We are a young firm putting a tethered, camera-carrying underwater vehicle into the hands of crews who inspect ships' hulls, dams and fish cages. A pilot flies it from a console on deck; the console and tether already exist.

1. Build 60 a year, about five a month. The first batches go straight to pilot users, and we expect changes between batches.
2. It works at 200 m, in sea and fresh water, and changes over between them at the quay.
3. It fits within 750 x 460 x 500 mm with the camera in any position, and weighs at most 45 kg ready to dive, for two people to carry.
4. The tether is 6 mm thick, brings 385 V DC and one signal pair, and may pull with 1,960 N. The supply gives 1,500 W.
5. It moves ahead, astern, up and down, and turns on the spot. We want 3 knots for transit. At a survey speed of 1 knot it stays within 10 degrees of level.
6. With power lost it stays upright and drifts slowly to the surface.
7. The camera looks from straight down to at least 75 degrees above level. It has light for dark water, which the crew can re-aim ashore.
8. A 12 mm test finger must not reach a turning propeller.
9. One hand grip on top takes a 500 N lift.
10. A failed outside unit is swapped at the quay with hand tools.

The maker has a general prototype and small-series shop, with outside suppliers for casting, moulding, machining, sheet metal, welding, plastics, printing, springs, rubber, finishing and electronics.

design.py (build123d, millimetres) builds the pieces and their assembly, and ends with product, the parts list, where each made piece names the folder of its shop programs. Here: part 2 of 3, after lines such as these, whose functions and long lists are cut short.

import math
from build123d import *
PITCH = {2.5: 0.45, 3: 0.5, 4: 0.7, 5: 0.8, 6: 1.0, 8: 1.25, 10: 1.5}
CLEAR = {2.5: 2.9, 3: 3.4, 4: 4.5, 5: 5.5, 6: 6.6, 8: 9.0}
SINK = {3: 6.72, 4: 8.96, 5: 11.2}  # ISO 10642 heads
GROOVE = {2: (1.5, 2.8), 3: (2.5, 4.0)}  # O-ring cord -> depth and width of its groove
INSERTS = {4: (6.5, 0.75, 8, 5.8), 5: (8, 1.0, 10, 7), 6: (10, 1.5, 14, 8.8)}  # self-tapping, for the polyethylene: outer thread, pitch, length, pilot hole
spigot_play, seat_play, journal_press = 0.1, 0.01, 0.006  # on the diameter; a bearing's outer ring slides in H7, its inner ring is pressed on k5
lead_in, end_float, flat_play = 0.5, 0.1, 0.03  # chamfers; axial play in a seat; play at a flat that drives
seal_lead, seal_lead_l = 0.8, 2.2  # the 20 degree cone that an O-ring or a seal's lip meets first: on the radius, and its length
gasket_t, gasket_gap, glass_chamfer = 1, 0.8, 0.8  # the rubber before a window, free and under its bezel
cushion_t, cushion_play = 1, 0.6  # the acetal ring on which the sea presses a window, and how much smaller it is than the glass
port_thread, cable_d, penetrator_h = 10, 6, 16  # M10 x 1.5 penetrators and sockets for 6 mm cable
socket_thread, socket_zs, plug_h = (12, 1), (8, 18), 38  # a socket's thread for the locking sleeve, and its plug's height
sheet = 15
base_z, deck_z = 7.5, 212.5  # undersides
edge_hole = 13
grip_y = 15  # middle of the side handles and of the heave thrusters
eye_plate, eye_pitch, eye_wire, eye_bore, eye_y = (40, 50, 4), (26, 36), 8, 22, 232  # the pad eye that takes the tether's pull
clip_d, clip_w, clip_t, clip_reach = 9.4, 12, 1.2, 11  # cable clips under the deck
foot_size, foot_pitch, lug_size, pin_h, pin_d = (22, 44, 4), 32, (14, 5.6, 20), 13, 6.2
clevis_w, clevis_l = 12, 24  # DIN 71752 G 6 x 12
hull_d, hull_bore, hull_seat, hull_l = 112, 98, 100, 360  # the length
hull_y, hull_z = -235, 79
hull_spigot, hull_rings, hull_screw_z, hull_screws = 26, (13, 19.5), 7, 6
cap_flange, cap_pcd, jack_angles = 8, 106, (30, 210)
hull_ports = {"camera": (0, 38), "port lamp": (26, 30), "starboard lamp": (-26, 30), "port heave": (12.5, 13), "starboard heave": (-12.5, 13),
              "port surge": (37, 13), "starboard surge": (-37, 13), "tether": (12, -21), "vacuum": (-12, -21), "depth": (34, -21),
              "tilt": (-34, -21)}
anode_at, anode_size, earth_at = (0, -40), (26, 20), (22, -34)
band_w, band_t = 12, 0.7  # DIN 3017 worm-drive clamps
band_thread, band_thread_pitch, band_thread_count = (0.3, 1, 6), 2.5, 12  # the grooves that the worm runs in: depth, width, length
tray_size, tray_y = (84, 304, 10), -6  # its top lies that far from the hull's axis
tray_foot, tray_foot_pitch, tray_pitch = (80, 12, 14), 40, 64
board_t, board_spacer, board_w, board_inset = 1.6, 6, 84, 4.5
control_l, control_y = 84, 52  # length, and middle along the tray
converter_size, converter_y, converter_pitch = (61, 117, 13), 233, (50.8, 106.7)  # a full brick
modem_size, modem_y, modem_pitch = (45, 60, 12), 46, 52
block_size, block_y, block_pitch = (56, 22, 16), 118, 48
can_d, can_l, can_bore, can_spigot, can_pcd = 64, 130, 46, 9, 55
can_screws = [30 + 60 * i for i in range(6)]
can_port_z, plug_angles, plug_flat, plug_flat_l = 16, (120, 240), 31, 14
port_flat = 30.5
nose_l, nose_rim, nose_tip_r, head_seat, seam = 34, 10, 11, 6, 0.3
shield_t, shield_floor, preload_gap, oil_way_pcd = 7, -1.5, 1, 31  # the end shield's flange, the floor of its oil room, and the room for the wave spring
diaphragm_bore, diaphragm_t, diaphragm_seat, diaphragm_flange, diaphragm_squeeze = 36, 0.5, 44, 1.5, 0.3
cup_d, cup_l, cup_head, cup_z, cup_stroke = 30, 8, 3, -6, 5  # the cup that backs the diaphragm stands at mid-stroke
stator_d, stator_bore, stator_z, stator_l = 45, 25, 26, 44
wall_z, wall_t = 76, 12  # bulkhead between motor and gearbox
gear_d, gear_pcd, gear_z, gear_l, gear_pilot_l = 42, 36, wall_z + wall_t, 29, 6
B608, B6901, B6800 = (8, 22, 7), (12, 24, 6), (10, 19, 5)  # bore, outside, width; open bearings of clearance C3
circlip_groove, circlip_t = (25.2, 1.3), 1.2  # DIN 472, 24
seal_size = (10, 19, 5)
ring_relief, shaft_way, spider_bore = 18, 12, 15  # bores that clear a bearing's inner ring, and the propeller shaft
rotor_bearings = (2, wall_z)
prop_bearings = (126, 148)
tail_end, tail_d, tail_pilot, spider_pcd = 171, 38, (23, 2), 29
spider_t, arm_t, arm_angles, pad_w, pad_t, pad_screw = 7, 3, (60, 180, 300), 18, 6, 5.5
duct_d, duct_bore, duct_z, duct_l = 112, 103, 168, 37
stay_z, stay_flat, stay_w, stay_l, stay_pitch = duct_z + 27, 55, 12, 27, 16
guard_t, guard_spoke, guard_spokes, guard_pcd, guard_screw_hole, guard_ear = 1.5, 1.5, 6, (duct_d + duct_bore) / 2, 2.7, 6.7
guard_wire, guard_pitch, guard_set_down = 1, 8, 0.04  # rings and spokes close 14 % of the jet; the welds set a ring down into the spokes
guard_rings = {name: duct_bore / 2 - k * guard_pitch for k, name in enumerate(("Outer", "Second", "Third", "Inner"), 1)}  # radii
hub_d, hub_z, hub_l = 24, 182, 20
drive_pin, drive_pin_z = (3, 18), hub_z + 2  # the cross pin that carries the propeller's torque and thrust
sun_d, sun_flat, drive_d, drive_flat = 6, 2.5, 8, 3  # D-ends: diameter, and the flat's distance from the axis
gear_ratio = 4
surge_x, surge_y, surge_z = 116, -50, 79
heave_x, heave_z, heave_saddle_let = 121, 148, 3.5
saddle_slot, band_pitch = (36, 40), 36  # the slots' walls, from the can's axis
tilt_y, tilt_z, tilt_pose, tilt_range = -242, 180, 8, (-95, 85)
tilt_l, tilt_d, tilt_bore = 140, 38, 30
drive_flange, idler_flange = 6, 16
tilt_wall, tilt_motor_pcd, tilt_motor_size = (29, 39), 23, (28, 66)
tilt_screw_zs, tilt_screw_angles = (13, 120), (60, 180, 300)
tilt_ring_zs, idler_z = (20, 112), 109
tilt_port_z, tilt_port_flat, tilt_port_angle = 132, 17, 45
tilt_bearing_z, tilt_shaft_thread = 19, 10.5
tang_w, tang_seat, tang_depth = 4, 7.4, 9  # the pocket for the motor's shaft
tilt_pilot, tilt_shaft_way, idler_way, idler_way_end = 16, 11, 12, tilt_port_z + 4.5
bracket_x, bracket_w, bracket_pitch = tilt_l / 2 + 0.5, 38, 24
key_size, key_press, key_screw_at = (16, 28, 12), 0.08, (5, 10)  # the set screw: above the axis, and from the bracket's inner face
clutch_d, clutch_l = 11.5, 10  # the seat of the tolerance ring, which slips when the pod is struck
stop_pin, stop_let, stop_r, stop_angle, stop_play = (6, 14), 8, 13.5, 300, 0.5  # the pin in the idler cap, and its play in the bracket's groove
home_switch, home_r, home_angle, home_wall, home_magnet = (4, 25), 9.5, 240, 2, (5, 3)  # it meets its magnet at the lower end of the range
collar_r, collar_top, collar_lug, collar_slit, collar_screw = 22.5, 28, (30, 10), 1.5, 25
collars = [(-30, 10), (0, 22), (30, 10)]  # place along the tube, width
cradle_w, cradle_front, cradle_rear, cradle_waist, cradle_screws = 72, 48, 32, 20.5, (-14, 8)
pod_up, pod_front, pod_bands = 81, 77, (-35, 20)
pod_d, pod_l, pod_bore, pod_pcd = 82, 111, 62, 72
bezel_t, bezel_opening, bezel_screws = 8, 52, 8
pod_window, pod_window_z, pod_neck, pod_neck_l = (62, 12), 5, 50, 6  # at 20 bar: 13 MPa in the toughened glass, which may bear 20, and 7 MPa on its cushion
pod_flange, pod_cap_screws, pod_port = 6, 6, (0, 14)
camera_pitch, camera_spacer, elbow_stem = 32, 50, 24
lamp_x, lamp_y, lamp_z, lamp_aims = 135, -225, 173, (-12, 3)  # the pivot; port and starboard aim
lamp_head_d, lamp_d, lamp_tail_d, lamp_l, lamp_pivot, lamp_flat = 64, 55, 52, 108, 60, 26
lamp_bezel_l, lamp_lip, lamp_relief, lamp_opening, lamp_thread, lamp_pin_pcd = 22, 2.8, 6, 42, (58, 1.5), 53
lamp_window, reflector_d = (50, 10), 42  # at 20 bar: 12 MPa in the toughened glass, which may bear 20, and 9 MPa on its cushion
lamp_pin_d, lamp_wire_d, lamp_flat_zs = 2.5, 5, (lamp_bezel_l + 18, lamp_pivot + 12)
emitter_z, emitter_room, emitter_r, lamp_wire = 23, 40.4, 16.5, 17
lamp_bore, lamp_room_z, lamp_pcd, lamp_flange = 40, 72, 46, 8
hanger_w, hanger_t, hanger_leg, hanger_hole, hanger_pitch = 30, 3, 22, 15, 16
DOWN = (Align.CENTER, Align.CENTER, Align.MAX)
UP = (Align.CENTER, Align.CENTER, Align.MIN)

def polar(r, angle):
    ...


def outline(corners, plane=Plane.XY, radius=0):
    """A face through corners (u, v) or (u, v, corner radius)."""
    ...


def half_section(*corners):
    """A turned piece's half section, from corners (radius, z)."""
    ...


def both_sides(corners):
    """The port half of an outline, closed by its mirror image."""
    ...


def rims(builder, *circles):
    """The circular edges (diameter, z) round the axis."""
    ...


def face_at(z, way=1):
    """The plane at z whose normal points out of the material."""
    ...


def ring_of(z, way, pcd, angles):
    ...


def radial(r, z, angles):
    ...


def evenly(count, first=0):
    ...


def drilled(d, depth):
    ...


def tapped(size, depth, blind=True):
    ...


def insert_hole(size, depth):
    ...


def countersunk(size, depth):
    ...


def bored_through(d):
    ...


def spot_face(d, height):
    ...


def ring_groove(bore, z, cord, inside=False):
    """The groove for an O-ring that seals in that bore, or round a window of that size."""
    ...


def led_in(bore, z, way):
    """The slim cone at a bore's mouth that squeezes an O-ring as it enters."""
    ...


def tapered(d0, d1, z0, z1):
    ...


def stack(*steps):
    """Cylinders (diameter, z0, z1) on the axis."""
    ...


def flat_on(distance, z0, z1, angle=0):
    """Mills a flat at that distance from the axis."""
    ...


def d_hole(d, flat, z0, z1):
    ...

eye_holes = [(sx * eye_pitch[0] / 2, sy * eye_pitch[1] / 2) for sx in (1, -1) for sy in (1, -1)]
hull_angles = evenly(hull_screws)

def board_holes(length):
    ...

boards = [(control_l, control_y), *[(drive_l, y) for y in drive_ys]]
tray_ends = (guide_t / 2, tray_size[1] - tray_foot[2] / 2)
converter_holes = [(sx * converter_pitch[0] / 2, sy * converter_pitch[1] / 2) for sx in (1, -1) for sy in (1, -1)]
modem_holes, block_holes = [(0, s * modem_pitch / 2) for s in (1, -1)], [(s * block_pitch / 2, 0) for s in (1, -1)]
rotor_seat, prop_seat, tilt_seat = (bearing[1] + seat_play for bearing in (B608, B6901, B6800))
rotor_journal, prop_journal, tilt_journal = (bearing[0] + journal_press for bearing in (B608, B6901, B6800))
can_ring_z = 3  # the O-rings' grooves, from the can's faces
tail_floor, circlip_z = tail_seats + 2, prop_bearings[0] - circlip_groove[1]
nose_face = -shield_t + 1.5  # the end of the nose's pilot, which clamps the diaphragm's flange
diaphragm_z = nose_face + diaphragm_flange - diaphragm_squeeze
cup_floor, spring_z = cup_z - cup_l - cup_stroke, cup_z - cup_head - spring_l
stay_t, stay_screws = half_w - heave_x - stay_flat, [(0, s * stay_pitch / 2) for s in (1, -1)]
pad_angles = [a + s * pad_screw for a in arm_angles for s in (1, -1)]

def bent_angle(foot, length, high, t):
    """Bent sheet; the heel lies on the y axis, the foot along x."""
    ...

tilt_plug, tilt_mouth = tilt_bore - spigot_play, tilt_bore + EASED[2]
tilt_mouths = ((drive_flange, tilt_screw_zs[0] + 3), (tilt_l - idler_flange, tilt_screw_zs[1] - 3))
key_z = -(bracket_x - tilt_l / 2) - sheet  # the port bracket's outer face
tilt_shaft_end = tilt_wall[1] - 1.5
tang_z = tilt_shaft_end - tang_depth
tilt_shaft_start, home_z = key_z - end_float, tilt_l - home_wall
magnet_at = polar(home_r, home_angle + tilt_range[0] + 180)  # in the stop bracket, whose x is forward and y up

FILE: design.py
def make_tilt_idler_cap():
    stub = B6800[0] - 0.1
    with BuildPart() as cap:
        stack((tilt_plug, idler_z, tilt_l), (tilt_mouth - spigot_play, tilt_mouths[1][1] + 0.3, tilt_l), (tilt_d, tilt_l - idler_flange, tilt_l), (stub, tilt_l, tilt_l + sheet))
        ring_groove(tilt_bore, tilt_ring_zs[1], 2)
        chamfer(rims(cap, (tilt_plug, idler_z), (tilt_d, tilt_l), (stub, tilt_l + sheet)), lead_in)
        with Locations(face_at(idler_z, -1)):
            drilled(idler_way, idler_way_end - idler_z)
        with Locations(ring_of(idler_z, -1, 2 * home_r, [home_angle])):
            drilled(home_switch[0] + 0.1, home_z - idler_z)
        with Locations(ring_of(tilt_l, 1, 2 * stop_r, [stop_angle])):
            drilled(stop_pin[0] - 0.02, stop_let)
        flat_on(tilt_port_flat, tilt_l - idler_flange - 1, tilt_l + 1, 90 - tilt_port_angle)
        with Locations(radial(tilt_port_flat, tilt_port_z, [90 - tilt_port_angle])):
            tapped(port_thread, 9.5, blind=False)
            drilled(port_thread - PITCH[port_thread], tilt_port_flat - 3)
        with Locations(radial((tilt_mouth - spigot_play) / 2, tilt_screw_zs[1], tilt_screw_angles)):
            tapped(3, 5.5)
    return cap.part


def make_tilt_shaft():
    start = tilt_shaft_start
    with BuildPart() as shaft:
        stack((tilt_journal, start + seal_lead_l, tilt_shaft_end), (12.5, tilt_bearing_z - 2.5, tilt_bearing_z))
        tapered(tilt_journal - 2 * seal_lead, tilt_journal, start, start + seal_lead_l)
        chamfer(rims(shaft, (tilt_journal, tilt_shaft_end)), 0.4)
        with BuildSketch(Plane.XY.offset(tang_z)):
            RectangleRounded(tang_w, tang_seat, 1.6)
        extrude(amount=tang_depth, mode=Mode.SUBTRACT)
        with Locations(face_at(start, -1)):
            tapped(4, tilt_shaft_thread)
    return shaft.part


def make_tilt_key():
    with BuildPart() as key:
        with BuildSketch():
            SlotOverall(key_size[1] + key_press, key_size[0] + key_press, rotation=90)
        extrude(amount=key_size[2])
        with Locations(face_at(key_size[2])):
            drilled(clutch_d, clutch_l)
            drilled(B6800[0] + 0.2, key_size[2])
    return key.part


bracket_top = deck_z - tilt_z
bracket_inserts = [Plane((s * bracket_pitch / 2, bracket_top, sheet / 2), z_dir=(0, 1, 0)).location for s in (1, -1)]
key_screw = Plane((-bracket_w / 2, *key_screw_at), z_dir=(-1, 0, 0)).location


def bracket_blank():
    """y is up, and z = 0 the face toward the tube."""
    r = bracket_w / 2
    extrude(outline([(-r, -r, 12), (r, -r, 12), (r, bracket_top), (-r, bracket_top)]), sheet)
    bored_through(B6800[0] + 0.1)
    with Locations(bracket_inserts):
        insert_hole(5, edge_hole)


def make_tilt_bracket():
    with BuildPart() as bracket:
        bracket_blank()
        with BuildSketch(Plane.XY.offset(sheet)):
            SlotOverall(key_size[1], key_size[0], rotation=90)
        extrude(amount=-key_size[2], mode=Mode.SUBTRACT)
        with Locations(key_screw):
            tapped(4, bracket_w / 2, blind=False)
    return bracket.part


stop_depth, magnet_seat = stop_pin[1] - stop_let, home_magnet[0] - 0.1


def make_stop_bracket():
    """The groove's ends stop the tilt one degree past its range, before the pod meets the hull."""
    low, high = tilt_range
    with BuildPart() as bracket:
        bracket_blank()
        with BuildSketch():
            with BuildLine(mode=Mode.PRIVATE):
                track = CenterArc((0, 0), stop_r, stop_angle + low - 180, high - low)
            SlotArc(track, stop_pin[0] + stop_play)
        extrude(amount=stop_depth, mode=Mode.SUBTRACT)
        with Locations(Location((*magnet_at, 0), (180, 0, 0))):
            drilled(magnet_seat, home_magnet[1])
    return bracket.part


def collar_section():
    """x is aft and y up."""
    reach, drop = collar_lug
    with BuildSketch(mode=Mode.PRIVATE) as section:
        Circle(collar_r)
        add(outline([(-collar_r, 0), (0, -drop), (reach, -drop, 2), (reach, collar_top, 2), (-collar_r, collar_top, 2)]))
        fillet([v for v in section.vertices() if abs(v.Y + drop) < 0.01 and v.X < collar_r], 5.5)
        Circle((tilt_d + 0.05) / 2, mode=Mode.SUBTRACT)
    return section.sketch.face()


def collar(width):
    reach, drop = collar_lug
    with BuildPart() as ring:
        extrude(collar_section(), width / 2, both=True)
        Box(reach, collar_slit, width, align=(Align.MIN, Align.CENTER, Align.CENTER), mode=Mode.SUBTRACT)
        with Locations(Plane((collar_screw, -drop, 0), z_dir=(0, -1, 0))):
            drilled(CLEAR[4], drop)
            tapped(4, 21.5)
        with Locations([Plane((x, collar_top, 0), z_dir=(0, 1, 0)).location for x in cradle_screws]):
            tapped(3, 6.5)
    return ring.part


def make_narrow_collar():
    return collar(collars[0][1])


def make_wide_collar():
    return collar(collars[1][1])


cradle_seat = 6.5  # the screw heads' seat, above the underside


def make_cradle():
    """y is aft; the pod lies in the trough."""
    waist = [(x, y + s * (band_w + 1) / 2, r) for y in pod_bands for s, x, r in ((-1, cradle_w / 2, 1), (-1, cradle_waist, 3.2), (1, cradle_waist, 3.2), (1, cradle_w / 2, 1))]
    with BuildPart() as cradle:
        extrude(outline(both_sides([(cradle_w / 2, -cradle_front, 3), *waist, (cradle_w / 2, cradle_rear, 3)])), sheet)
        with Locations((0, 0, pod_up - collar_top)):
            Cylinder(pod_d / 2, 2 * pod_l, rotation=(90, 0, 0), mode=Mode.SUBTRACT)
        with Locations([(0, y, 0) for y in pod_bands]):
            Box(cradle_w, band_w + 1, 1, align=UP, mode=Mode.SUBTRACT)
        with Locations([(x, y, cradle_seat) for x, _ in collars for y in cradle_screws]):
            drilled(CLEAR[3], sheet)
            spot_face(6, sheet)
    return cradle.part


# ======== Camera pod
pod_seat, pod_ledge = pod_window[0] + 0.2, pod_window_z + pod_window[1] + cushion_t
pod_rear = pod_l - pod_flange
pod_ring_zs = (bezel_t + 2, pod_rear - can_ring_z - GROOVE[2][1])
pod_front_screws, pod_rear_screws = evenly(bezel_screws), evenly(pod_cap_screws)
camera_posts = [(sx * camera_pitch / 2, sy * camera_pitch / 2) for sx in (1, -1) for sy in (1, -1)]


def make_pod_housing():
    with BuildPart() as housing:
        with Locations((0, 0, bezel_t)):
            Cylinder(pod_d / 2, pod_rear - bezel_t, align=UP)
        with Locations(face_at(0, -1)):
            drilled(pod_seat, pod_ledge)
            drilled(pod_neck, pod_rear)
        with Locations(face_at(pod_rear)):
            drilled(pod_bore, pod_rear - pod_ledge - pod_neck_l)
        ring_groove(pod_window[0], pod_ring_zs[0], 2, inside=True)
        led_in(pod_bore, pod_rear, -1)
        chamfer(rims(housing, (pod_seat, bezel_t), (pod_d, bezel_t), (pod_d, pod_rear)), lead_in)
        with Locations(ring_of(bezel_t, -1, pod_pcd, pod_front_screws) + ring_of(pod_rear, 1, pod_pcd, pod_rear_screws)):
            tapped(3, 7.5)
    return housing.part


def make_pod_bezel():
    with BuildPart() as bezel:
        Cylinder(pod_d / 2, bezel_t, align=UP)
        Hole(bezel_opening / 2)
        with Locations(face_at(bezel_t)):
            drilled(pod_seat, bezel_t - pod_window_z + gasket_gap)
        fillet(rims(bezel, (pod_d, 0), (bezel_opening, 0)), 2)
        with Locations(ring_of(0, -1, pod_pcd, pod_front_screws)):
            drilled(CLEAR[3], bezel_t)
    return bezel.part


def make_pod_gasket():
    return ring(bezel_opening + 2, pod_window[0], 0, gasket_t)


def make_pod_cushion():
    return ring(pod_neck, pod_window[0] - cushion_play, 0, cushion_t)


def make_pod_cap():
    start = pod_rear - can_spigot
    with BuildPart() as cap:
        stack((pod_d, pod_rear, pod_l), (pod_bore - spigot_play, start, pod_l))
        ring_groove(pod_bore, pod_ring_zs[1], 2)
        chamfer(rims(cap, (pod_bore - spigot_play, start), (pod_d, pod_l)), lead_in)
        with Locations(ring_of(pod_l, 1, pod_pcd, pod_rear_screws)):
            countersunk(3, pod_flange)
        with Locations((*pod_port, pod_l)):
            drilled(port_thread + 0.2, pod_l - start)
        with Locations([Location((*at, start), (180, 0, 0)) for at in camera_posts]):
            tapped(3, 7)
    return cap.part


# ======== Lamp: the pivot's flat faces +x
lamp_seat, lamp_glass_z = lamp_window[0] + 0.2, lamp_lip + gasket_gap
lamp_mouth, lamp_ledge = lamp_glass_z + 0.2, lamp_glass_z + lamp_window[1] + cushion_t
lamp_ring_zs = (lamp_glass_z + 2, lamp_l - can_ring_z - GROOVE[2][1])
reflector_end, lamp_screws = emitter_z - 4, evenly(4, 45)
emitter_screws = (45, 225)


def make_lamp_body():
    thread_r, start = lamp_thread[0] / 2, lamp_mouth
    with BuildPart() as body:
        revolve(half_section((0, start), (thread_r - 1, start), (thread_r, start + 1), (thread_r, lamp_bezel_l - 3), (thread_r - 1.2, lamp_bezel_l - 3),
                             (thread_r - 1.2, lamp_bezel_l), (lamp_head_d / 2, lamp_bezel_l), (lamp_head_d / 2, lamp_bezel_l + 7), (lamp_d / 2, lamp_bezel_l + 17),
                             (lamp_d / 2, lamp_pivot + 10), (lamp_tail_d / 2, lamp_pivot + 11.5), (lamp_tail_d / 2, lamp_l), (0, lamp_l)), Axis.Z)
        with Locations(face_at(0, -1)):
            for d, z in ((lamp_seat, lamp_ledge), (reflector_d, reflector_end), (emitter_room, emitter_z)):
                drilled(d, z)
        with Locations(face_at(lamp_l)):
            drilled(lamp_bore, lamp_l - lamp_room_z)
        ring_groove(lamp_window[0], lamp_ring_zs[0], 2, inside=True)
        led_in(lamp_bore, lamp_l, -1)
        chamfer(rims(body, (lamp_seat, start)), lead_in)
        with Locations(ring_of(emitter_z, -1, 2 * emitter_r, emitter_screws)):
            tapped(2.5, 6)
        with Locations(ring_of(emitter_z, -1, 2 * lamp_wire, [180])):
            drilled(lamp_wire_d, lamp_room_z - emitter_z)
        with Locations(ring_of(lamp_l, 1, lamp_pcd, lamp_screws)):
            tapped(3, 7.5)
        flat_on(lamp_flat, *lamp_flat_zs)
        with Locations(radial(lamp_flat, lamp_pivot, [0])):
            tapped(6, 14.5)
    return body.part


def make_lamp_bezel():
    thread_r, lip = lamp_thread[0] / 2, lamp_lip
    with BuildPart() as bezel:
        Cylinder(lamp_head_d / 2, lamp_bezel_l, align=UP)
        Hole(lamp_opening / 2)
        with Locations(face_at(lamp_bezel_l)):
            drilled(lamp_thread[0], lamp_bezel_l - lip)
        revolve(half_section((thread_r - 1, lip), (thread_r + 0.3, lip), (thread_r + 0.3, lamp_relief), (thread_r - 1, lamp_relief)), Axis.Z, mode=Mode.SUBTRACT)
        fillet(rims(bezel, (lamp_head_d, 0)), 1.5)
        chamfer(rims(bezel, (lamp_opening, 0), (lamp_head_d, lamp_bezel_l)), lead_in)
        with Locations(ring_of(0, -1, lamp_pin_pcd, lamp_screws)):  # for a pin spanner
            drilled(lamp_pin_d, 1.5)
    return bezel.part


def make_lamp_gasket():  # lies in the relief behind the bezel's thread
    return ring(lamp_opening + 2, lamp_thread[0] + 0.4, 0, gasket_t)


def make_lamp_cushion():  # its inner rim keeps the reflector off the glass
    return ring(reflector_d - 2, lamp_window[0] - cushion_play, 0, cushion_t)


def make_reflector():
    r, z0 = (reflector_d - 0.1) / 2, lamp_ledge + 0.1
    with BuildPart() as reflector:
        revolve(half_section((r - 1, z0), (r, z0), (r, reflector_end), (15.5, reflector_end), (15.5, reflector_end - 0.5)), Axis.Z)
    return reflector.part


def make_lamp_cap():
    start, end = lamp_l - can_spigot, lamp_l + lamp_flange
    with BuildPart() as cap:
        stack((lamp_tail_d, lamp_l, end), (lamp_bore - spigot_play, start, end))
        ring_groove(lamp_bore, lamp_ring_zs[1], 2)
        chamfer(rims(cap, (lamp_bore - spigot_play, start), (lamp_tail_d, end)), lead_in)
        with Locations(ring_of(end, 1, lamp_pcd, lamp_screws)):
            drilled(CLEAR[3], lamp_flange)
        with Locations(face_at(end)):
            tapped(port_thread, end - start, blind=False)
    return cap.part


def make_lamp_hanger():
    pivot = deck_z - lamp_z
    with BuildPart() as hanger:
        bent_angle(hanger_leg, hanger_w, pivot + 12, hanger_t)
        fillet(hanger.edges().filter_by(Axis.X).group_by(Axis.Z)[-1], 12)
        fillet(hanger.edges().filter_by(Axis.Z).group_by(Axis.X)[-1], 3)
        with Locations([(hanger_hole, s * hanger_pitch / 2, hanger_t) for s in (1, -1)]):
            drilled(CLEAR[4], hanger_t)
        with Locations(Plane((hanger_t, 0, pivot), z_dir=(1, 0, 0))):
            drilled(CLEAR[6], hanger_t)
    return hanger.part


# ======== Bought parts
HEADS = {"ISO4762": {2.5: (4.5, 2.5, 2), 3: (5.5, 3, 2.5), 4: (7, 4, 3), 5: (8.5, 5, 4), 6: (10, 6, 5), 8: (13, 8, 6)},  # diameter, height, key
         "ISO7380": {2.5: (4.7, 1.4, 1.5), 3: (5.7, 1.65, 2), 4: (7.6, 2.2, 2.5), 5: (9.5, 2.75, 3), 6: (10.5, 3.3, 4)},
         "ISO10642": {3: (SINK[3], 0, 2), 4: (SINK[4], 0, 2.5), 5: (SINK[5], 0, 3)}}
SCREWS = {"Cap screw": "ISO4762", "Button screw": "ISO7380", "Countersunk screw": "ISO10642"}


def hexagon(flats, z0, z1, mode=Mode.ADD):
    extrude(outline([polar(flats / math.sqrt(3), a) for a in evenly(6)], Plane.XY.offset(z0)), z1 - z0, mode=mode)


def ring(bore, outside, z0, z1):
    with BuildPart() as part:
        stack((outside, z0, z1))
        bored_through(bore)
    return part.part


def make_screw(standard, size, length):
    d, high, key = HEADS[standard][size]
    head = {"ISO4762": [(d / 2, 0), (d / 2, high, size / 10)], "ISO7380": [(d / 2, 0), (d / 2, 0.15 * high), (0.36 * d, 0.8 * high, size / 2), (0.22 * d, high)],
            "ISO10642": [(size / 2, (size - d) / 2), (d / 2, 0)]}[standard]
    with BuildPart() as screw:
        stack((size, -length, 0))
        revolve(half_section((0, head[0][1]), *head, (0, high)), Axis.Z)
        hexagon(key, high - 0.45 * size, high, Mode.SUBTRACT)
    return screw.part


NUTS = {4: (7, 3.2, 5), 5: (8, 4.7, 6.2), 6: (10, 5.2, 7), 10: (16, 5)}  # flats, height, and height with a nylon insert; M10 is a thin nut


def make_nut(size):
    with BuildPart() as nut:
        hexagon(NUTS[size][0], 0, NUTS[size][1])
        Hole(size / 2)
    return nut.part


def make_lock_nut(size):
    flats, high, top = NUTS[size]
    with BuildPart() as nut:
        hexagon(flats, 0, high)
        stack((0.9 * flats, high, top))
        Hole(size / 2)
    return nut.part


WASHERS = {4: (4.3, 9, 0.8), 5: (5.3, 10, 1), 6: (6.4, 12, 1.6)}
SERRATED = {3: (3.2, 6, 0.6), 4: (4.3, 8, 0.9), 10: (10.5, 18, 1.2)}  # pressed flat
LARGE = {4: (4.3, 12, 1), 6: (6.4, 18, 1.6)}
terminal_t, terminal_reach, terminal_barrel = 0.8, 7, 8


def make_washer(size, series=WASHERS):
    bore, outside, t = series[size]
    return ring(bore, outside, 0, t)


def make_insert(size):
    outside, _, length, _ = INSERTS[size]
    return ring(size, outside, -length, 0)


def make_set_screw(size, length):
    with BuildPart() as screw:
        stack((size, -length, 0))
        hexagon(size / 2, -0.6 * size, 0, Mode.SUBTRACT)
    return screw.part


def make_round(d, length):
    """A pin, a magnet or a sensor."""
    with BuildPart() as part:
        stack((d, 0, length))
        chamfer(rims(part, (d, 0), (d, length)), d / 20)
    return part.part


def make_circlip():
    with BuildPart() as clip:
        add(ring(20, circlip_groove[0] - 0.1, 0, circlip_t))
        Box(circlip_groove[0], 6, circlip_t, align=(Align.MIN, Align.CENTER, Align.MIN), mode=Mode.SUBTRACT)
    return clip.part


def make_wave_spring():
    half, strip, high = 10.8, 0.25, preload_gap + 0.2
    wave = [(half * k / 2, (high - strip) * (k % 2)) for k in range(-2, 3)]
    with BuildPart() as spring:
        extrude(outline([*wave, *[(x, z + strip) for x, z in reversed(wave)]], Plane.XZ), half, both=True)
        add(ring(ring_relief + 0.4, 2 * half - 0.2, 0, high), mode=Mode.INTERSECT)
    return spring.part


def make_diaphragm():
    cup, wall, t, rim = cup_d / 2, diaphragm_bore / 2, diaphragm_t, diaphragm_seat / 2 - 0.5
    fold, roll, low, top = cup_z - 6, (wall - cup) / 2 - 0.01, nose_face - diaphragm_squeeze / 2, diaphragm_z + diaphragm_squeeze / 2
    with BuildPart() as diaphragm:
        revolve(half_section((0, cup_z + t), (cup + t, cup_z + t, 1 + t), (cup + t, fold + t, roll - t), (wall - t, fold + t, roll - t), (wall - t, top), (rim, top),
                             (rim, low), (wall, low), (wall, fold, roll), (cup, fold, roll), (cup, cup_z, 1), (0, cup_z)), Axis.Z)
    return diaphragm.part


def make_stator():
    with BuildPart() as stator:
        add(ring(stator_bore, stator_d, stator_z, stator_z + stator_l))
        with Locations((16.5, 0, stator_z)):
            Box(6, 10, 4, align=DOWN)
    return stator.part


def make_bearing(bearing, inner):
    bore, outside, width = bearing
    race = bore + 0.32 * (outside - bore)
    return ring(bore, race, 0, width) if inner else ring(race + 0.6, outside, 0, width)


def make_window(d, t):
    with BuildPart() as window:
        stack((d, 0, t))
        chamfer(rims(window, (d, 0), (d, t)), glass_chamfer)
    return window.part


def make_o_ring(bore, cord):
    with BuildPart() as o_ring:
        Torus((bore + cord) / 2, cord / 2)
    return o_ring.part


def make_penetrator():
    with BuildPart() as body:
        stack((port_thread, -8, 0), (12, 0, penetrator_h))
        hexagon(14, 0, 5)
        Hole(cable_d / 2 + 0.1)
    return body.part


elbow_size = (7, 17)  # height of the outlet's axis, and its reach


def make_elbow_penetrator():
    high, reach = elbow_size
    with BuildPart() as body:
        stack((port_thread, -elbow_stem, 0), (16, 0, 12.5))
        with Locations(Plane((0, 0, high), z_dir=(1, 0, 0))):
            Cylinder(5, reach, align=UP)
            Cylinder(cable_d / 2 + 0.1, reach, align=UP, mode=Mode.SUBTRACT)
        with Locations((0, 0, high)):
            drilled(cable_d + 0.2, high + elbow_stem)
    return body.part


def make_port_plug(high):
    """The depth sensor, or the vacuum plug."""
    with BuildPart() as body:
        stack((port_thread, -8, 0), (12, 0, high))
        hexagon(14, 0, 5)
        with Locations(face_at(high)):
            drilled(3, 2)
    return body.part


def make_socket():
    low, top = socket_zs
    with BuildPart() as socket:
        stack((port_thread, -8, 0), (socket_thread[0], 0, top))
        hexagon(14, 0, 5)
        with Locations(face_at(top)):
            drilled(8, top - low)
    return socket.part


def make_plug():
    """It stands on its socket's seat."""
    low, top = socket_zs
    with BuildPart() as plug:
        stack((16, low, top + 6), (10, top, plug_h))
        with Locations(face_at(top)):
            drilled(socket_thread[0], top - low)
        stack((7.8, low + 1, top))
        with Locations(face_at(plug_h)):
            drilled(cable_d + 0.2, 12)
    return plug.part


def make_pad_eye():
    w, length, t = eye_plate
    with BuildPart() as eye:
        with Locations(Plane((0, 0, t + eye_bore / 2 - 2), z_dir=(1, 0, 0))):
            Torus((eye_bore + eye_wire) / 2, eye_wire / 2)
        split(bisect_by=Plane.XY.offset(t / 2))
        with BuildSketch():
            RectangleRounded(w, length, 6)
            with Locations(eye_holes):
                Circle(CLEAR[5] / 2, mode=Mode.SUBTRACT)
        extrude(amount=t)
    return eye.part


def make_cable_clip():
    """The cable runs along y; the screw stands on the x axis."""
    with BuildPart() as clip:
        Box(clip_reach + 6, clip_w, clip_t, align=(Align.MIN, Align.CENTER, Align.MIN))
        with Locations(Plane((0, 0, clip_d / 2 + 0.1), z_dir=(0, 1, 0))):
            Cylinder(clip_d / 2, clip_w)
            bored_through(cable_d + 0.1)
        with Locations((clip_reach, 0, clip_t)):
            drilled(CLEAR[4], clip_t)
    return clip.part


def make_earth_lug():
    """A ring terminal whose barrel is bent up."""
    with BuildPart() as lug:
        stack((8, 0, terminal_t))
        Box(terminal_reach + 2, 4, terminal_t, align=(Align.MAX, Align.CENTER, Align.MIN))
        with Locations((-terminal_reach, 0, 0)):
            Cylinder(1.7, terminal_barrel, align=UP)
        bored_through(WASHERS[4][0])
    return lug.part


def make_oil_plug():
    with BuildPart() as plug:
        stack((5, -7, 0), (9, 0, 3.5))
        hexagon(3, 1, 3.5, Mode.SUBTRACT)
    return plug.part


def make_fill_valve():
    with BuildPart() as valve:
        stack((5, -7, 0), (5, 0, 10), (7, 9, 17))
        hexagon(9, 0, 4)
    return valve.part


def make_hose_clamp(r, reach, half, angle, threaded=False):
    """The band goes round a barrel of radius r and round a bridge that ends `reach` along x; the worm sits at that angle."""
    touch = math.degrees(math.atan2(half, reach) + math.acos(r / math.hypot(reach, half)))
    with BuildPart() as clamp:
        with BuildSketch(mode=Mode.PRIVATE) as inside:
            with BuildLine():
                ThreePointArc(polar(r, touch), (-r, 0), polar(r, -touch))
                Polyline(polar(r, -touch), (reach, -half), (reach, half), polar(r, touch))
            make_face()
        with BuildSketch():
            add(inside.sketch)
            offset(amount=band_t)
            add(inside.sketch, mode=Mode.SUBTRACT)
        extrude(amount=band_w / 2, both=True)
        if threaded:
            depth, width, length = band_thread
            with Locations(radial(r + band_t, 0, [angle + math.degrees((13 + k * band_thread_pitch) / r) for k in range(band_thread_count)])):
                Box(length, width, 2 * depth, mode=Mode.SUBTRACT)
        worm = Plane((*polar(r + 3.9, angle), 0), x_dir=(*polar(1, angle), 0), z_dir=(*polar(1, angle + 90), 0))
        with Locations(worm):
            Cylinder(3.5, 13)
            Cylinder(2, 9, align=UP)
            with Locations((-2.4, 0, 0)):
                Box(2.6, band_w, 13)
        extrude(outline([polar(3.5, a) for a in evenly(6, 30)], worm.offset(7.5)), 4)
    return clamp.part


def make_clevis():
    w = clevis_w
    with BuildPart() as clevis:
        extrude(outline([(-w / 2, -7, 5), (w / 2, -7, 5), (w / 2, 16), (-w / 2, 16)], Plane.XZ), w / 2, both=True)
        stack((10, 16, clevis_l))
        with Locations((0, 0, w)):
            Box(w, w / 2, 20, align=DOWN, mode=Mode.SUBTRACT)
        with Locations(face_at(clevis_l)):
            drilled(6, w)
        Cylinder(6.1 / 2, w, rotation=(90, 0, 0), mode=Mode.SUBTRACT)
    return clevis.part


sun_zs, carrier_zs = (gear_z + 1, gear_z + 15), (gear_z + 15.5, gear_z + gear_l + 1.5)


def make_gear_case():
    end = gear_z + gear_l
    with BuildPart() as case:
        stack((gear_d, gear_z, end))
        bored_through(14.3)
        with Locations(face_at(end - 2)):
            drilled(31, gear_l - 12)
        with Locations(ring_of(end, 1, gear_pcd, evenly(3))):
            drilled(CLEAR[3], gear_l)
    return case.part


def make_gear_sun():
    with BuildPart() as sun:
        stack((13.9, *sun_zs), (16, gear_z + 10.2, sun_zs[1]))
        d_hole(sun_d, sun_flat, *sun_zs)
    return sun.part


def make_gear_carrier():
    with BuildPart() as carrier:
        stack((30.6, carrier_zs[0], gear_z + gear_l - 2.2), (13.9, *carrier_zs))
        d_hole(drive_d, drive_flat, *carrier_zs)
    return carrier.part


def make_tilt_motor_case():
    (d, length), face = tilt_motor_size, tilt_wall[1]
    with BuildPart() as case:
        stack((tilt_pilot - spigot_play, face - 1, face), (d, face, face + length))
        with Locations(face_at(face - 1, -1)):
            drilled(6.1, 12)
        with Locations(ring_of(face, -1, tilt_motor_pcd, evenly(3))):
            drilled(2.5, 6.5)
    return case.part


def make_tilt_motor_output():
    with BuildPart() as output:
        stack((6, tang_z + 0.5, tilt_wall[1] + 10.8))
        for angle in (0, 180):
            flat_on(tang_w / 2 - flat_play, tang_z, tilt_wall[1] - 1.2, angle)
    return output.part


def make_camera():
    """Its board's back is at z = 0, and the lens looks along -z."""
    with BuildPart() as camera:
        Box(38, 38, board_t, align=DOWN)
        Box(20, 20, 9, align=DOWN)
        stack((24, -27, -9))
        with Locations(camera_posts):
            drilled(3.2, board_t)
    return camera.part


def make_spacer(length, stud):
    with BuildPart() as spacer:
        hexagon(5.5, 0, length)
        stack((3, -stud, 0))
        with Locations(face_at(length)):
            drilled(3, min(length - 0.8, 8))
    return spacer.part


emitter_t, emitter_pad = 1.5, 0.2


def make_emitter_plate(t):
    with BuildPart(mode=Mode.PRIVATE) as plate:
        Box(28, 28, t, align=DOWN)
        with Locations([polar(emitter_r, a) for a in emitter_screws]):
            drilled(CLEAR[2.5], t)
    return plate.part


def make_emitter():
    """Its back is at z = 0, and it shines along -z."""
    with BuildPart() as emitter:
        add(make_emitter_plate(emitter_t))
        stack((25, -emitter_t - 0.6, 0))
    return emitter.part


ear_t = 2


def make_module(size, holes=()):
    """A potted module; two ears take its screws."""
    with BuildPart() as module:
        Box(*size, align=UP)
        for x, y in holes:
            with Locations((x, y, ear_t)):
                Box(*((size[0], 16) if y else (10, size[1])), size[2], align=UP, mode=Mode.SUBTRACT)
                drilled(CLEAR[3], ear_t)
    return module.part


def male(d, length, pitch=None):
    return {"male": True, "d": d, "pitch": pitch or PITCH[d], "from": [0, 0, 0], "to": [0, 0, -length]}


def female(d, start, end, pitch=None):
    return {"male": False, "d": d, "pitch": pitch or PITCH[d], "from": list(start), "to": list(end)}


# ======== Where each copy stands, what it moves with, and the order in which it goes in
places, bodies, joins, order, joints, stops, drives, couples, cables = {}, {"frame": []}, [], [], [], [], [], [], []
SIDES = ((1, "port"), (-1, "starboard"))
FLIP = Rot(180, 0, 0)


def frame_at(origin, x_dir, z_dir):
    return Plane(origin, x_dir=x_dir, z_dir=z_dir).location


def point(frame, *at):
    return [round(v, 3) for v in (frame * Pos(*at)).position]


def way(frame, *along):
    return [round(v, 6) for v in (frame * Pos(*along)).position - frame.position]


def fit(piece, at, body="frame"):
    places.setdefault(piece, []).append(at)
    bodies.setdefault(body, []).append(name := f"{piece}-{len(places[piece])}")
    return name


def copies(piece, part):
    return [at * part for at in places[piece]]


def first(name):
    return {"put": [name]}


def slide(names, frame, travel, along=(0, 0, 1)):
    """A step: the copies come from that far along an axis of the frame; a negative travel, from the other side."""
    return {"put": [names] if isinstance(names, str) else list(names), "from": way(frame, *[math.copysign(1, travel) * v for v in along]), "travel": abs(travel)}


def aside(name, *steps):
    order.append({"group": name, "steps": list(steps)})
    return "@" + name


def fitted(piece, spots, travel, body="frame"):
    """Copies that go in along their own z: one step for each direction."""
    steps = {}
    for at in spots:
        steps.setdefault(tuple(round(v, 3) + 0.0 for v in way(at, 0, 0, 1)), slide([], at, travel))["put"].append(fit(piece, at, body))
    return list(steps.values())


def screwed(kind, size, length, spots, body="frame", travel=0):
    return fitted(f"{kind} M{size}x{length}", spots, travel or length + 5, body)


def within(frame, spots):
    return [frame * (at if isinstance(at, Location) else Pos(*at)) for at in spots]


def inserts(size, spots):
    return fitted(f"Thread insert M{size}", spots, INSERTS[size][2] + 4)


def on_washers(washer, t, kind, size, length, spots):
    return [*fitted(washer, spots, 8), *screwed(kind, size, length, [at * Pos(0, 0, t) for at in spots])]


def o_ring(size, cord, frame, z, travel, body="frame"):
    """A ring on a spigot is one size under its groove's root, and so stretched by two per cent."""
    return slide(fit(f"O-ring {size}x{cord}", frame * Pos(0, 0, z + GROOVE[cord][1] / 2), body), frame, travel)


def bearing(number, frame, z, travel, shaft, turning, holding):
    """Both rings: the inner one is pressed on the shaft, the outer one slides into the housing and stays with its body."""
    inner, outer = (fit(f"Bearing {number} {side}", frame * Pos(0, 0, z), body) for side, body in (("inner", turning), ("outer", holding)))
    joins.append([inner, shaft, "press"])
    return slide([inner, outer], frame, travel)


def shaft_seals(frame, z, travel, housing, body="frame"):
    steps = []
    for k in (0, 1) if travel > 0 else (1, 0):
        seal = fit("Shaft seal", frame * Pos(0, 0, z + k * seal_size[2]), body)
        joins.append([seal, housing, "press"])
        steps.append(slide(seal, frame, travel))
    return steps

def strapped(piece, at, barrel, bridge, body="frame"):
    clamp = fit(piece, at, body)
    joins.extend([[clamp, barrel, "clamp"], [clamp, bridge, "clamp"]])
    return {"put": [clamp], "in_place": "opened"}


def thruster(name, at, side, saddle_at, hand):
    """`at` has x toward the penetrator; `side` turns the duct's flat to the side plate or out of sight.

    The can is filled with oil under vacuum, without air, until the compensator's cup stands at mid-stroke. The room between the seals is packed with grease.
    """
    prop, rotor = f"{name} propeller", f"{name} rotor"
    can, tail, circlip = fit("Thruster can", at), fit("Thruster tail", at), fit("Circlip", at * Pos(0, 0, circlip_z))
    case, sun, carrier = fit("Gearbox case", at), fit("Gearbox sun", at, rotor), fit("Gearbox carrier", at, prop)
    stator, magnets = fit("Motor stator", at), fit("Motor rotor", at, rotor)
    rotor_shaft, prop_shaft = fit("Rotor shaft", at, rotor), fit("Propeller shaft", at, prop)
    joins.extend([[stator, can, "glue"], [magnets, rotor_shaft, "glue"], [circlip, tail, "snap"]])
    front, rear = (bearing(608, at, z, travel, rotor_shaft, rotor, "frame") for z, travel in zip(rotor_bearings, (-12, 30)))
    joins.append([rear["put"][1], can, "glue"])  # the locating ring is bedded in medium-strength retaining compound; the front one floats on its spring
    rotor_set = aside(f"{name} rotor set", first(rotor_shaft), slide(magnets, at, -70), front, rear)
    shield_set = aside(f"{name} end shield", first(fit("End shield", at)), o_ring(42, 2, at, can_ring_z, 10),
                       slide(fit("Wave spring", at * Pos(0, 0, rotor_bearings[0] - preload_gap - 0.1)), at, 12))
    front, rear = (bearing(6901, at, z, travel, prop_shaft, prop, "frame") for z, travel in zip(prop_bearings, (-28, 70)))
    shaft_set = aside(f"{name} shaft set", first(prop_shaft), front, slide(fit("Bearing spacer", at), at, 86), rear)
    tail_set = aside(f"{name} tail", first(tail), slide(shaft_set, at, -98), slide(circlip, at, -22),
                     *shaft_seals(at, tail_end + tail_pilot[1] - 2 * seal_size[2], 55, tail), o_ring(42, 2, at, can_l - can_ring_z - GROOVE[2][1], -10))
    valve_at, bleeder_at = within(at, radial(plug_flat, can_port_z, plug_angles[::side if "heave" in name else -side]))
    pin_at = at * radial(-drive_pin[1] / 2, drive_pin_z, [0])[0]
    turned, hub_end = at * Rot(0, 0, -120 * side), at * Pos(0, 0, hub_z + hub_l)
    spider_at, saddle = turned * Pos(0, 0, tail_end), fit("Thruster saddle", saddle_at)
    stay_at = turned * radial(stay_flat, stay_z, [0])[0]
    stay = [*fitted("Duct stay", [stay_at], 10), *screwed("Countersunk screw", 3, 12, within(stay_at, [(*xy, stay_t) for xy in stay_screws]))] if "heave" in name else []
    guard_at = turned * Pos(0, 0, duct_z + duct_l)
    guard, hoops = fit("Guard", guard_at), [fit(f"{ring} guard ring", guard_at * Pos(0, 0, guard_t + guard_wire / 2 - guard_set_down)) for ring in guard_rings]
    joins.extend([hoop, guard, "weld"] for hoop in hoops)  # resistance-welded at every crossing
    cap = fit("Guard cap", guard_at * Pos(0, 0, guard_t))
    joins.append([cap, guard, "weld"])
    grille = aside(f"{name} guard", first(guard), slide(hoops, at, 5), slide(cap, at, 12))
    unit = aside(name, first(can), slide(stator, at, -75), slide(rotor_set, at, -106), slide([case, sun, carrier], at, 48),
                 *screwed("Cap screw", 3, 35, within(at, ring_of(gear_z + gear_l, 1, gear_pcd, evenly(3))), travel=52),
                 *fitted("Penetrator", within(at, radial(port_flat, can_port_z, [0])), 14),
                 slide(shield_set, at, -14), slide(fit("Diaphragm", at), at, -10), slide(fit("Compensator cup", at), at, -12),
                 slide(fit("Compensator spring", at * Pos(0, 0, spring_z)), at, -10), slide(fit("Thruster nose", at), at, -26),
                 *screwed("Cap screw", 3, 16, within(at, ring_of(-nose_rim, -1, can_pcd, can_screws)), travel=34),
                 slide(tail_set, at, 28),
                 *screwed("Cap screw", 3, 12, within(at, ring_of(can_l + head_seat, 1, can_pcd, can_screws)), travel=30),
                 slide(fit("Spider", spider_at), at, 45),
                 *screwed("Countersunk screw", 3, 12, within(spider_at, ring_of(spider_t, 1, spider_pcd, evenly(3)))),
                 *fitted("Drive pin", [pin_at], 16, prop),
                 slide(fit("Duct", turned * Pos(0, 0, duct_z)), at, 48),
                 *screwed("Countersunk screw", 3, 10, within(turned, radial(duct_d / 2, tail_end + spider_t / 2, pad_angles))), *stay,
                 slide(fit(f"{hand} propeller", at * Pos(0, 0, hub_z), prop), at, 36),
                 *fitted("Washer M6", [hub_end], 15, prop), *fitted("Lock nut M6", [hub_end * Pos(0, 0, WASHERS[6][2])], 14, prop),
                 slide(grille, at, 15),
                 *screwed("Button screw", 2.5, 8, within(turned, ring_of(duct_z + duct_l + guard_t, 1, guard_pcd, arm_angles))),
                 *fitted("Fill valve", [valve_at], 12), *fitted("Oil plug", [bleeder_at], 12),
                 slide(saddle, saddle_at, 20, (1, 0, 0)),
                 *[strapped("Thruster clamp", saddle_at * Pos(0, 0, s * band_pitch / 2) * (FLIP if side > 0 else Pos()), can, saddle) for s in (1, -1)])
    for body in (prop, rotor):
        joints.append({"name": body, "type": "hinge", "on": "frame", "moves": body, "at": point(at, 0, 0, prop_bearings[1] if body == prop else wall_z), "axis": way(at, 0, 0, 1)})
    couples.append({"follows": rotor, "drive": prop, "ratio": gear_ratio, "between": [sun, carrier], "unit": True})
    # 0.22 N m at 12,000 rpm through 4:1 at 92 %; between grille and guard (loss factor 0.4) the propeller gives 79 N at rest and 47 N at 3 knots, for 0.78 N m
    drives.append({"joint": prop, "by": [stator, magnets], "rated": 0.8, "peak": 1.2, "speed": 18000})
    return unit


surge_at = {s: frame_at((s * surge_x, surge_y, surge_z), (-s * polar(1, 30)[0], 0, 0.5), (0, 1, 0)) for s, _ in SIDES}
heave_at = {s: frame_at((s * heave_x, grip_y, heave_z), (-s * 0.5, polar(1, 30)[0], 0), (0, 0, 1)) for s, _ in SIDES}
lamp_at = {s: Pos(s * lamp_x, lamp_y, lamp_z) * Rot(-aim, 0, 0) * frame_at((0, -lamp_pivot, 0), (s, 0, 0), (0, 1, 0)) for (s, _), aim in zip(SIDES, lamp_aims)}
hull_at = frame_at((0, hull_y, hull_z), (-1, 0, 0), (0, 1, 0))
cap_at = hull_at * Pos(0, 0, hull_l) * Rot(0, 180, 0)
tray_start = hull_l - hull_spigot - tray_size[1]
tray_at = Pos(0, hull_y + tray_start, hull_z + tray_y - tray_size[2])
head_at = Pos(0, tilt_y, tilt_z) * Rot(-tilt_pose, 0, 0)
tube_at, axle_at = (at * frame_at((tilt_l / 2, 0, 0), (0, 1, 0), (-1, 0, 0)) for at in (head_at, Pos(0, tilt_y, tilt_z)))
pod_at = head_at * frame_at((0, -pod_front, pod_up), (-1, 0, 0), (0, 1, 0))
elbow_at = pod_at * Pos(*pod_port, pod_l) * Rot(0, 0, 180)
WORLD = Pos()


def hull_port(name):
    return cap_at * Location((*hull_ports[name], -cap_flange), (180, 0, 0))


def port_kind(name):
    return "Motor" if name.endswith(("heave", "surge")) else "Signal" if name.endswith(("lamp", "camera", "tilt")) else None


def lamp(name, at):
    body, bezel, driver = fit("Lamp body", at), fit("Lamp bezel", at), fit("Lamp driver", at * Pos(0, 0, lamp_room_z))
    joins.append([driver, body, "glue"])
    cap = aside(f"{name} cap", first(fit("Lamp cap", at)), o_ring(36, 2, at, lamp_ring_zs[1], -10),
                *fitted("Penetrator", [at * Pos(0, 0, lamp_l + lamp_flange)], 14))
    front = aside(f"{name} bezel", first(bezel), slide(fit("Lamp gasket", at * Pos(0, 0, lamp_glass_z - gasket_t)), at, 24))
    return aside(name, first(body), slide(fit("Thermal pad", at * Pos(0, 0, emitter_z)), at, -22),
                 slide(fit("Emitter", at * Pos(0, 0, emitter_z - emitter_pad)), at, -22),
                 *screwed("Button screw", 2.5, 6, within(at, ring_of(emitter_z - emitter_pad - emitter_t, -1, 2 * emitter_r, emitter_screws)), travel=26),
                 slide(fit("Reflector", at), at, -20), slide(fit("Lamp cushion", at * Pos(0, 0, lamp_ledge - cushion_t)), at, -16),
                 o_ring(lamp_window[0] - 1, 2, at, lamp_ring_zs[0], -10), slide(fit("Lamp window", at * Pos(0, 0, lamp_glass_z)), at, -14),
                 slide(front, at, -24), slide(driver, at, 42), slide(cap, at, 14),
                 *screwed("Cap screw", 3, 14, within(at, ring_of(lamp_l + lamp_flange, 1, lamp_pcd, lamp_screws))))


def camera_head():
    at, body, inner = pod_at, "camera", pod_rear - can_spigot
    housing, cap, probe = fit("Pod housing", at, body), fit("Pod cap", at, body), fit("Leak probe", at * Pos(0, -20, inner) * FLIP, body)
    joins.append([probe, cap, "glue"])
    board_z = inner - camera_spacer
    elbow_nut = at * Pos(*pod_port, inner) * FLIP
    insert = aside("camera insert", first(cap), o_ring(58, 2, at, pod_ring_zs[1], -10, body), *fitted("Elbow penetrator", [elbow_at], 30, body),
                   *fitted("Serrated washer M10", [elbow_nut], 12, body), *fitted("Thin nut M10", [elbow_nut * Pos(0, 0, SERRATED[10][2])], 12, body), slide(probe, at, -10),
                   *fitted("Camera spacer", [at * Pos(*xy, inner) * FLIP for xy in camera_posts], 10, body), slide(fit("Camera", at * Pos(0, 0, board_z), body), at, -10),
                   *screwed("Button screw", 3, 6, [at * Pos(*xy, board_z - board_t) * FLIP for xy in camera_posts], body))
    pod = aside("camera pod", first(housing), slide(fit("Pod cushion", at * Pos(0, 0, pod_ledge - cushion_t), body), at, -14),
                o_ring(pod_window[0] - 1, 2, at, pod_ring_zs[0], -10, body),
                slide(fit("Pod window", at * Pos(0, 0, pod_window_z), body), at, -14), slide(fit("Pod gasket", at * Pos(0, 0, pod_window_z - gasket_t), body), at, -8),
                slide(fit("Pod bezel", at, body), at, -10),
                *screwed("Button screw", 3, 14, within(at, ring_of(0, -1, pod_pcd, pod_front_screws)), body), slide(insert, at, 92),
                *screwed("Countersunk screw", 3, 12, within(at, ring_of(pod_l, 1, pod_pcd, pod_rear_screws)), body))

    at = tube_at
    tube, drive_cap, shaft = fit("Tilt tube", at, body), fit("Tilt drive cap", at, body), fit("Tilt shaft", axle_at)
    case, output = fit("Tilt motor case", at, body), fit("Tilt motor output", axle_at)
    idler_cap, switch = fit("Tilt idler cap", at, body), fit("Home switch", at * Pos(*polar(home_r, home_angle), home_z - home_switch[1]), body)
    pin = fit("Stop pin", at * Pos(*polar(stop_r, stop_angle), tilt_l - stop_let), body)
    joins.extend([[output, shaft, "glue"], [switch, idler_cap, "glue"], [pin, idler_cap, "press"]])  # the motor's flats are bedded in retaining compound
    port_at, starboard_at = (frame_at((s * bracket_x, tilt_y, tilt_z), (0, s, 0), (s, 0, 0)) for s, _ in SIDES)
    bracket, stop, key_at = fit("Tilt bracket", port_at), fit("Stop bracket", starboard_at), axle_at * Pos(0, 0, key_z)
    key, clutch = fit("Tilt key", key_at), fit("Tolerance ring", key_at * Pos(0, 0, key_size[2] - clutch_l))
    magnet, shaft_end = fit("Home magnet", starboard_at * Pos(*magnet_at, 0)), axle_at * Pos(0, 0, tilt_shaft_start) * FLIP
    joins.extend([[key, bracket, "press"], [clutch, key, "press"], [clutch, shaft, "press"], [magnet, stop, "press"]])
    keyed = aside("tilt key", first(key), slide(clutch, key_at, 14))
    port = aside("port bracket", first(bracket), slide(keyed, port_at, 16), *inserts(5, within(port_at, bracket_inserts)),
                 *screwed("Set screw", 4, 12, [port_at * key_screw * Pos(0, 0, 12 - (bracket_w - key_size[0] - key_press) / 2)]))
    axle = aside("tilt axle", first(shaft), *[bearing(6800, axle_at, tilt_bearing_z + k * B6800[2], 24, shaft, "frame", body) for k in (0, 1)])
    # The port bracket is pressed on while the shaft's inner end stands free on an anvil, so neither bearings nor motor take the force
    drive_end = aside("tilt drive end", first(drive_cap), slide(axle, at, 50), *shaft_seals(at, 0, -30, drive_cap, body), o_ring(26.5, 2, at, tilt_ring_zs[0], 24, body),
                      slide(port, port_at, 20), *on_washers("Large washer M4", LARGE[4][2], "Button screw", 4, 10, [shaft_end]))
    idler_end = aside("tilt idler end", first(idler_cap), o_ring(26.5, 2, at, tilt_ring_zs[1], -10, body), slide(switch, at, -34), slide(pin, at, 18),
                      *fitted("Penetrator", within(at, radial(tilt_port_flat, tilt_port_z, [90 - tilt_port_angle])), 14, body))
    steps = [first(tube), slide([case, output], at, 100),
             *screwed("Cap screw", 2.5, 12, within(at, ring_of(tilt_wall[0] + 3, -1, tilt_motor_pcd, evenly(3))), body, 44)]
    for (x, width), travel in zip(collars, (110, 86, 50)):
        ring_at = head_at * frame_at((x, 0, 0), (0, 1, 0), (1, 0, 0))
        ring = fit("Wide collar" if x == 0 else "Narrow collar", ring_at, body)
        joins.append([ring, tube, "clamp"])
        steps += [slide(ring, ring_at, travel), *screwed("Cap screw", 4, 20, [ring_at * Plane((collar_screw, -collar_lug[1], 0), z_dir=(0, -1, 0)).location], body)]
    cradle_at = head_at * Pos(0, 0, collar_top)
    cradle = fit("Cradle", cradle_at, body)
    steps += [slide(drive_end, at, -36), slide(idler_end, at, 20),
              *screwed("Button screw", 3, 8, within(at, [p for z in tilt_screw_zs for p in radial(tilt_d / 2, z, tilt_screw_angles)]), body),
              slide(cradle, head_at, 10), *screwed("Cap screw", 3, 12, within(cradle_at, [(x, y, cradle_seat) for x, _ in collars for y in cradle_screws]), body, 25),
              slide(pod, head_at, 10), *[strapped("Pod clamp", head_at * frame_at((0, y, pod_up), (0, 0, -1), (0, 1, 0)), housing, cradle, body) for y in pod_bands]]
    starboard = aside("starboard bracket", first(stop), slide(magnet, starboard_at, -8), *inserts(5, within(starboard_at, bracket_inserts)))
    steps.append(slide(starboard, starboard_at, 20))
    overrun = math.degrees(stop_play / 2 / stop_r)
    stops.extend({"joint": "camera tilt", "at": round(end - tilt_pose + math.copysign(overrun, end), 1), "between": [pin, stop]} for end in tilt_range)
    joints.append({"name": "camera tilt", "type": "hinge", "on": "frame", "moves": body, "at": [0, tilt_y, tilt_z], "axis": [-1, 0, 0],
                   "range": [a - tilt_pose for a in tilt_range]})
    drives.append({"joint": "camera tilt", "by": [output, case], "rated": 3, "peak": 4.5, "speed": 30})
    return aside("camera head", *steps)


def hull():
    """For service it is unplugged, unstrapped and lifted out at the bow. On the bench two M3 x 35 in the jacking threads press the cap off, and the tray comes with it."""
    top, under = tray_at * Pos(0, 0, tray_size[2]), tray_at * Rot(0, 180, 0)
    foot_at = hull_at * Pos(0, 0, hull_l - hull_spigot - tray_foot[2])
    cap, tray, probe = fit("Hull cap", cap_at), fit("Tray", tray_at), fit("Leak probe", cap_at * Pos(0, -38, hull_spigot))
    joins.append([probe, cap, "glue"])
    steps = [first(tray), slide(fit("Tray guide", hull_at * Pos(0, 0, tray_start)), WORLD, -10),
             *screwed("Button screw", 4, 20, within(top, [(s * tray_pitch / 2, tray_ends[0], 0) for s in (1, -1)]))]
    for piece, y, holes in (("Converter", converter_y, converter_holes), ("Tether modem", modem_y, modem_holes), ("Terminal block", block_y, block_holes)):
        at = under * Pos(0, y, 0)
        steps += [slide(fit(piece, at), at, 10), *screwed("Button screw", 3, 6, within(at, [(*xy, ear_t) for xy in holes]), travel=20)]
    for length, y in boards:
        at = top * Pos(0, y, board_spacer)
        steps += [*fitted("Board spacer", within(at, [(*xy, -board_spacer) for xy in board_holes(length)]), 10),
                  slide(fit("Control board" if length == control_l else "Drive board", at), at, 10),
                  *screwed("Button screw", 3, 6, within(at, [(*xy, board_t) for xy in board_holes(length)]))]
    electronics = aside("electronics", *steps)
    anode_seat, stud = cap_at * Location((*anode_at, -cap_flange), (180, 0, 0)), cap_at * Pos(*earth_at, hull_spigot)
    fittings = {"depth": "Depth sensor", "vacuum": "Vacuum plug", "tether": "Tether socket"}
    rear = aside("hull rear", first(cap), *[o_ring(93, 3, cap_at, z, 18) for z in hull_rings],
                 *[step for name in hull_ports for step in fitted(fittings.get(name, f"{port_kind(name)} socket"), [hull_port(name)], 24)],
                 *fitted("Anode", [anode_seat], 24), *screwed("Button screw", 5, 30, [anode_seat * Pos(0, 0, anode_size[1])]), slide(probe, cap_at, 10),
                 *fitted("Serrated washer M4", [stud], 8), *fitted("Earth lug", [stud * Pos(0, 0, SERRATED[4][2])], 8),
                 *screwed("Button screw", 4, 8, [stud * Pos(0, 0, SERRATED[4][2] + terminal_t)]),
                 slide(fit("Tray foot", foot_at), cap_at, 10), *screwed("Cap screw", 4, 25, [foot_at * Pos(s * tray_foot_pitch / 2, 0, 0) * FLIP for s in (1, -1)]),
                 slide(electronics, cap_at, 40), *screwed("Button screw", 4, 20, within(under, [(s * tray_pitch / 2, tray_ends[1], 0) for s in (1, -1)])))
    dome = aside("hull front", first(fit("Hull dome", hull_at)), *[o_ring(93, 3, hull_at, z, 18) for z in hull_rings])
    tube = fit("Hull tube", hull_at)
    return tube, aside("hull", first(tube), slide(rear, hull_at, hull_l), slide(dome, hull_at, -32),
                       *on_washers("Serrated washer M3", SERRATED[3][2], "Cap screw", 3, 14, within(cap_at, ring_of(-cap_flange, -1, cap_pcd, hull_angles))),
                       *on_washers("Serrated washer M4", SERRATED[4][2], "Button screw", 4, 12, within(hull_at, radial(hull_d / 2, hull_screw_z, hull_angles))))


def rod_feet(spots):
    return [*fitted("Rod foot", spots, 10),
            *screwed("Button screw", 5, 16, [at * Pos(0, s * foot_pitch / 2, foot_size[2]) for at in spots for s in (1, -1)])]


def clevis_pin(x, y, z):
    head = math.copysign(1, y)
    at = Plane((x, y + head * clevis_w / 2, z), x_dir=(0, 0, 1), z_dir=(0, head, 0)).location
    return [*screwed("Cap screw", 6, 20, [at], travel=21), *fitted("Lock nut M6", [at * Pos(0, 0, -clevis_w) * FLIP * Rot(0, 0, 30)], 9)]
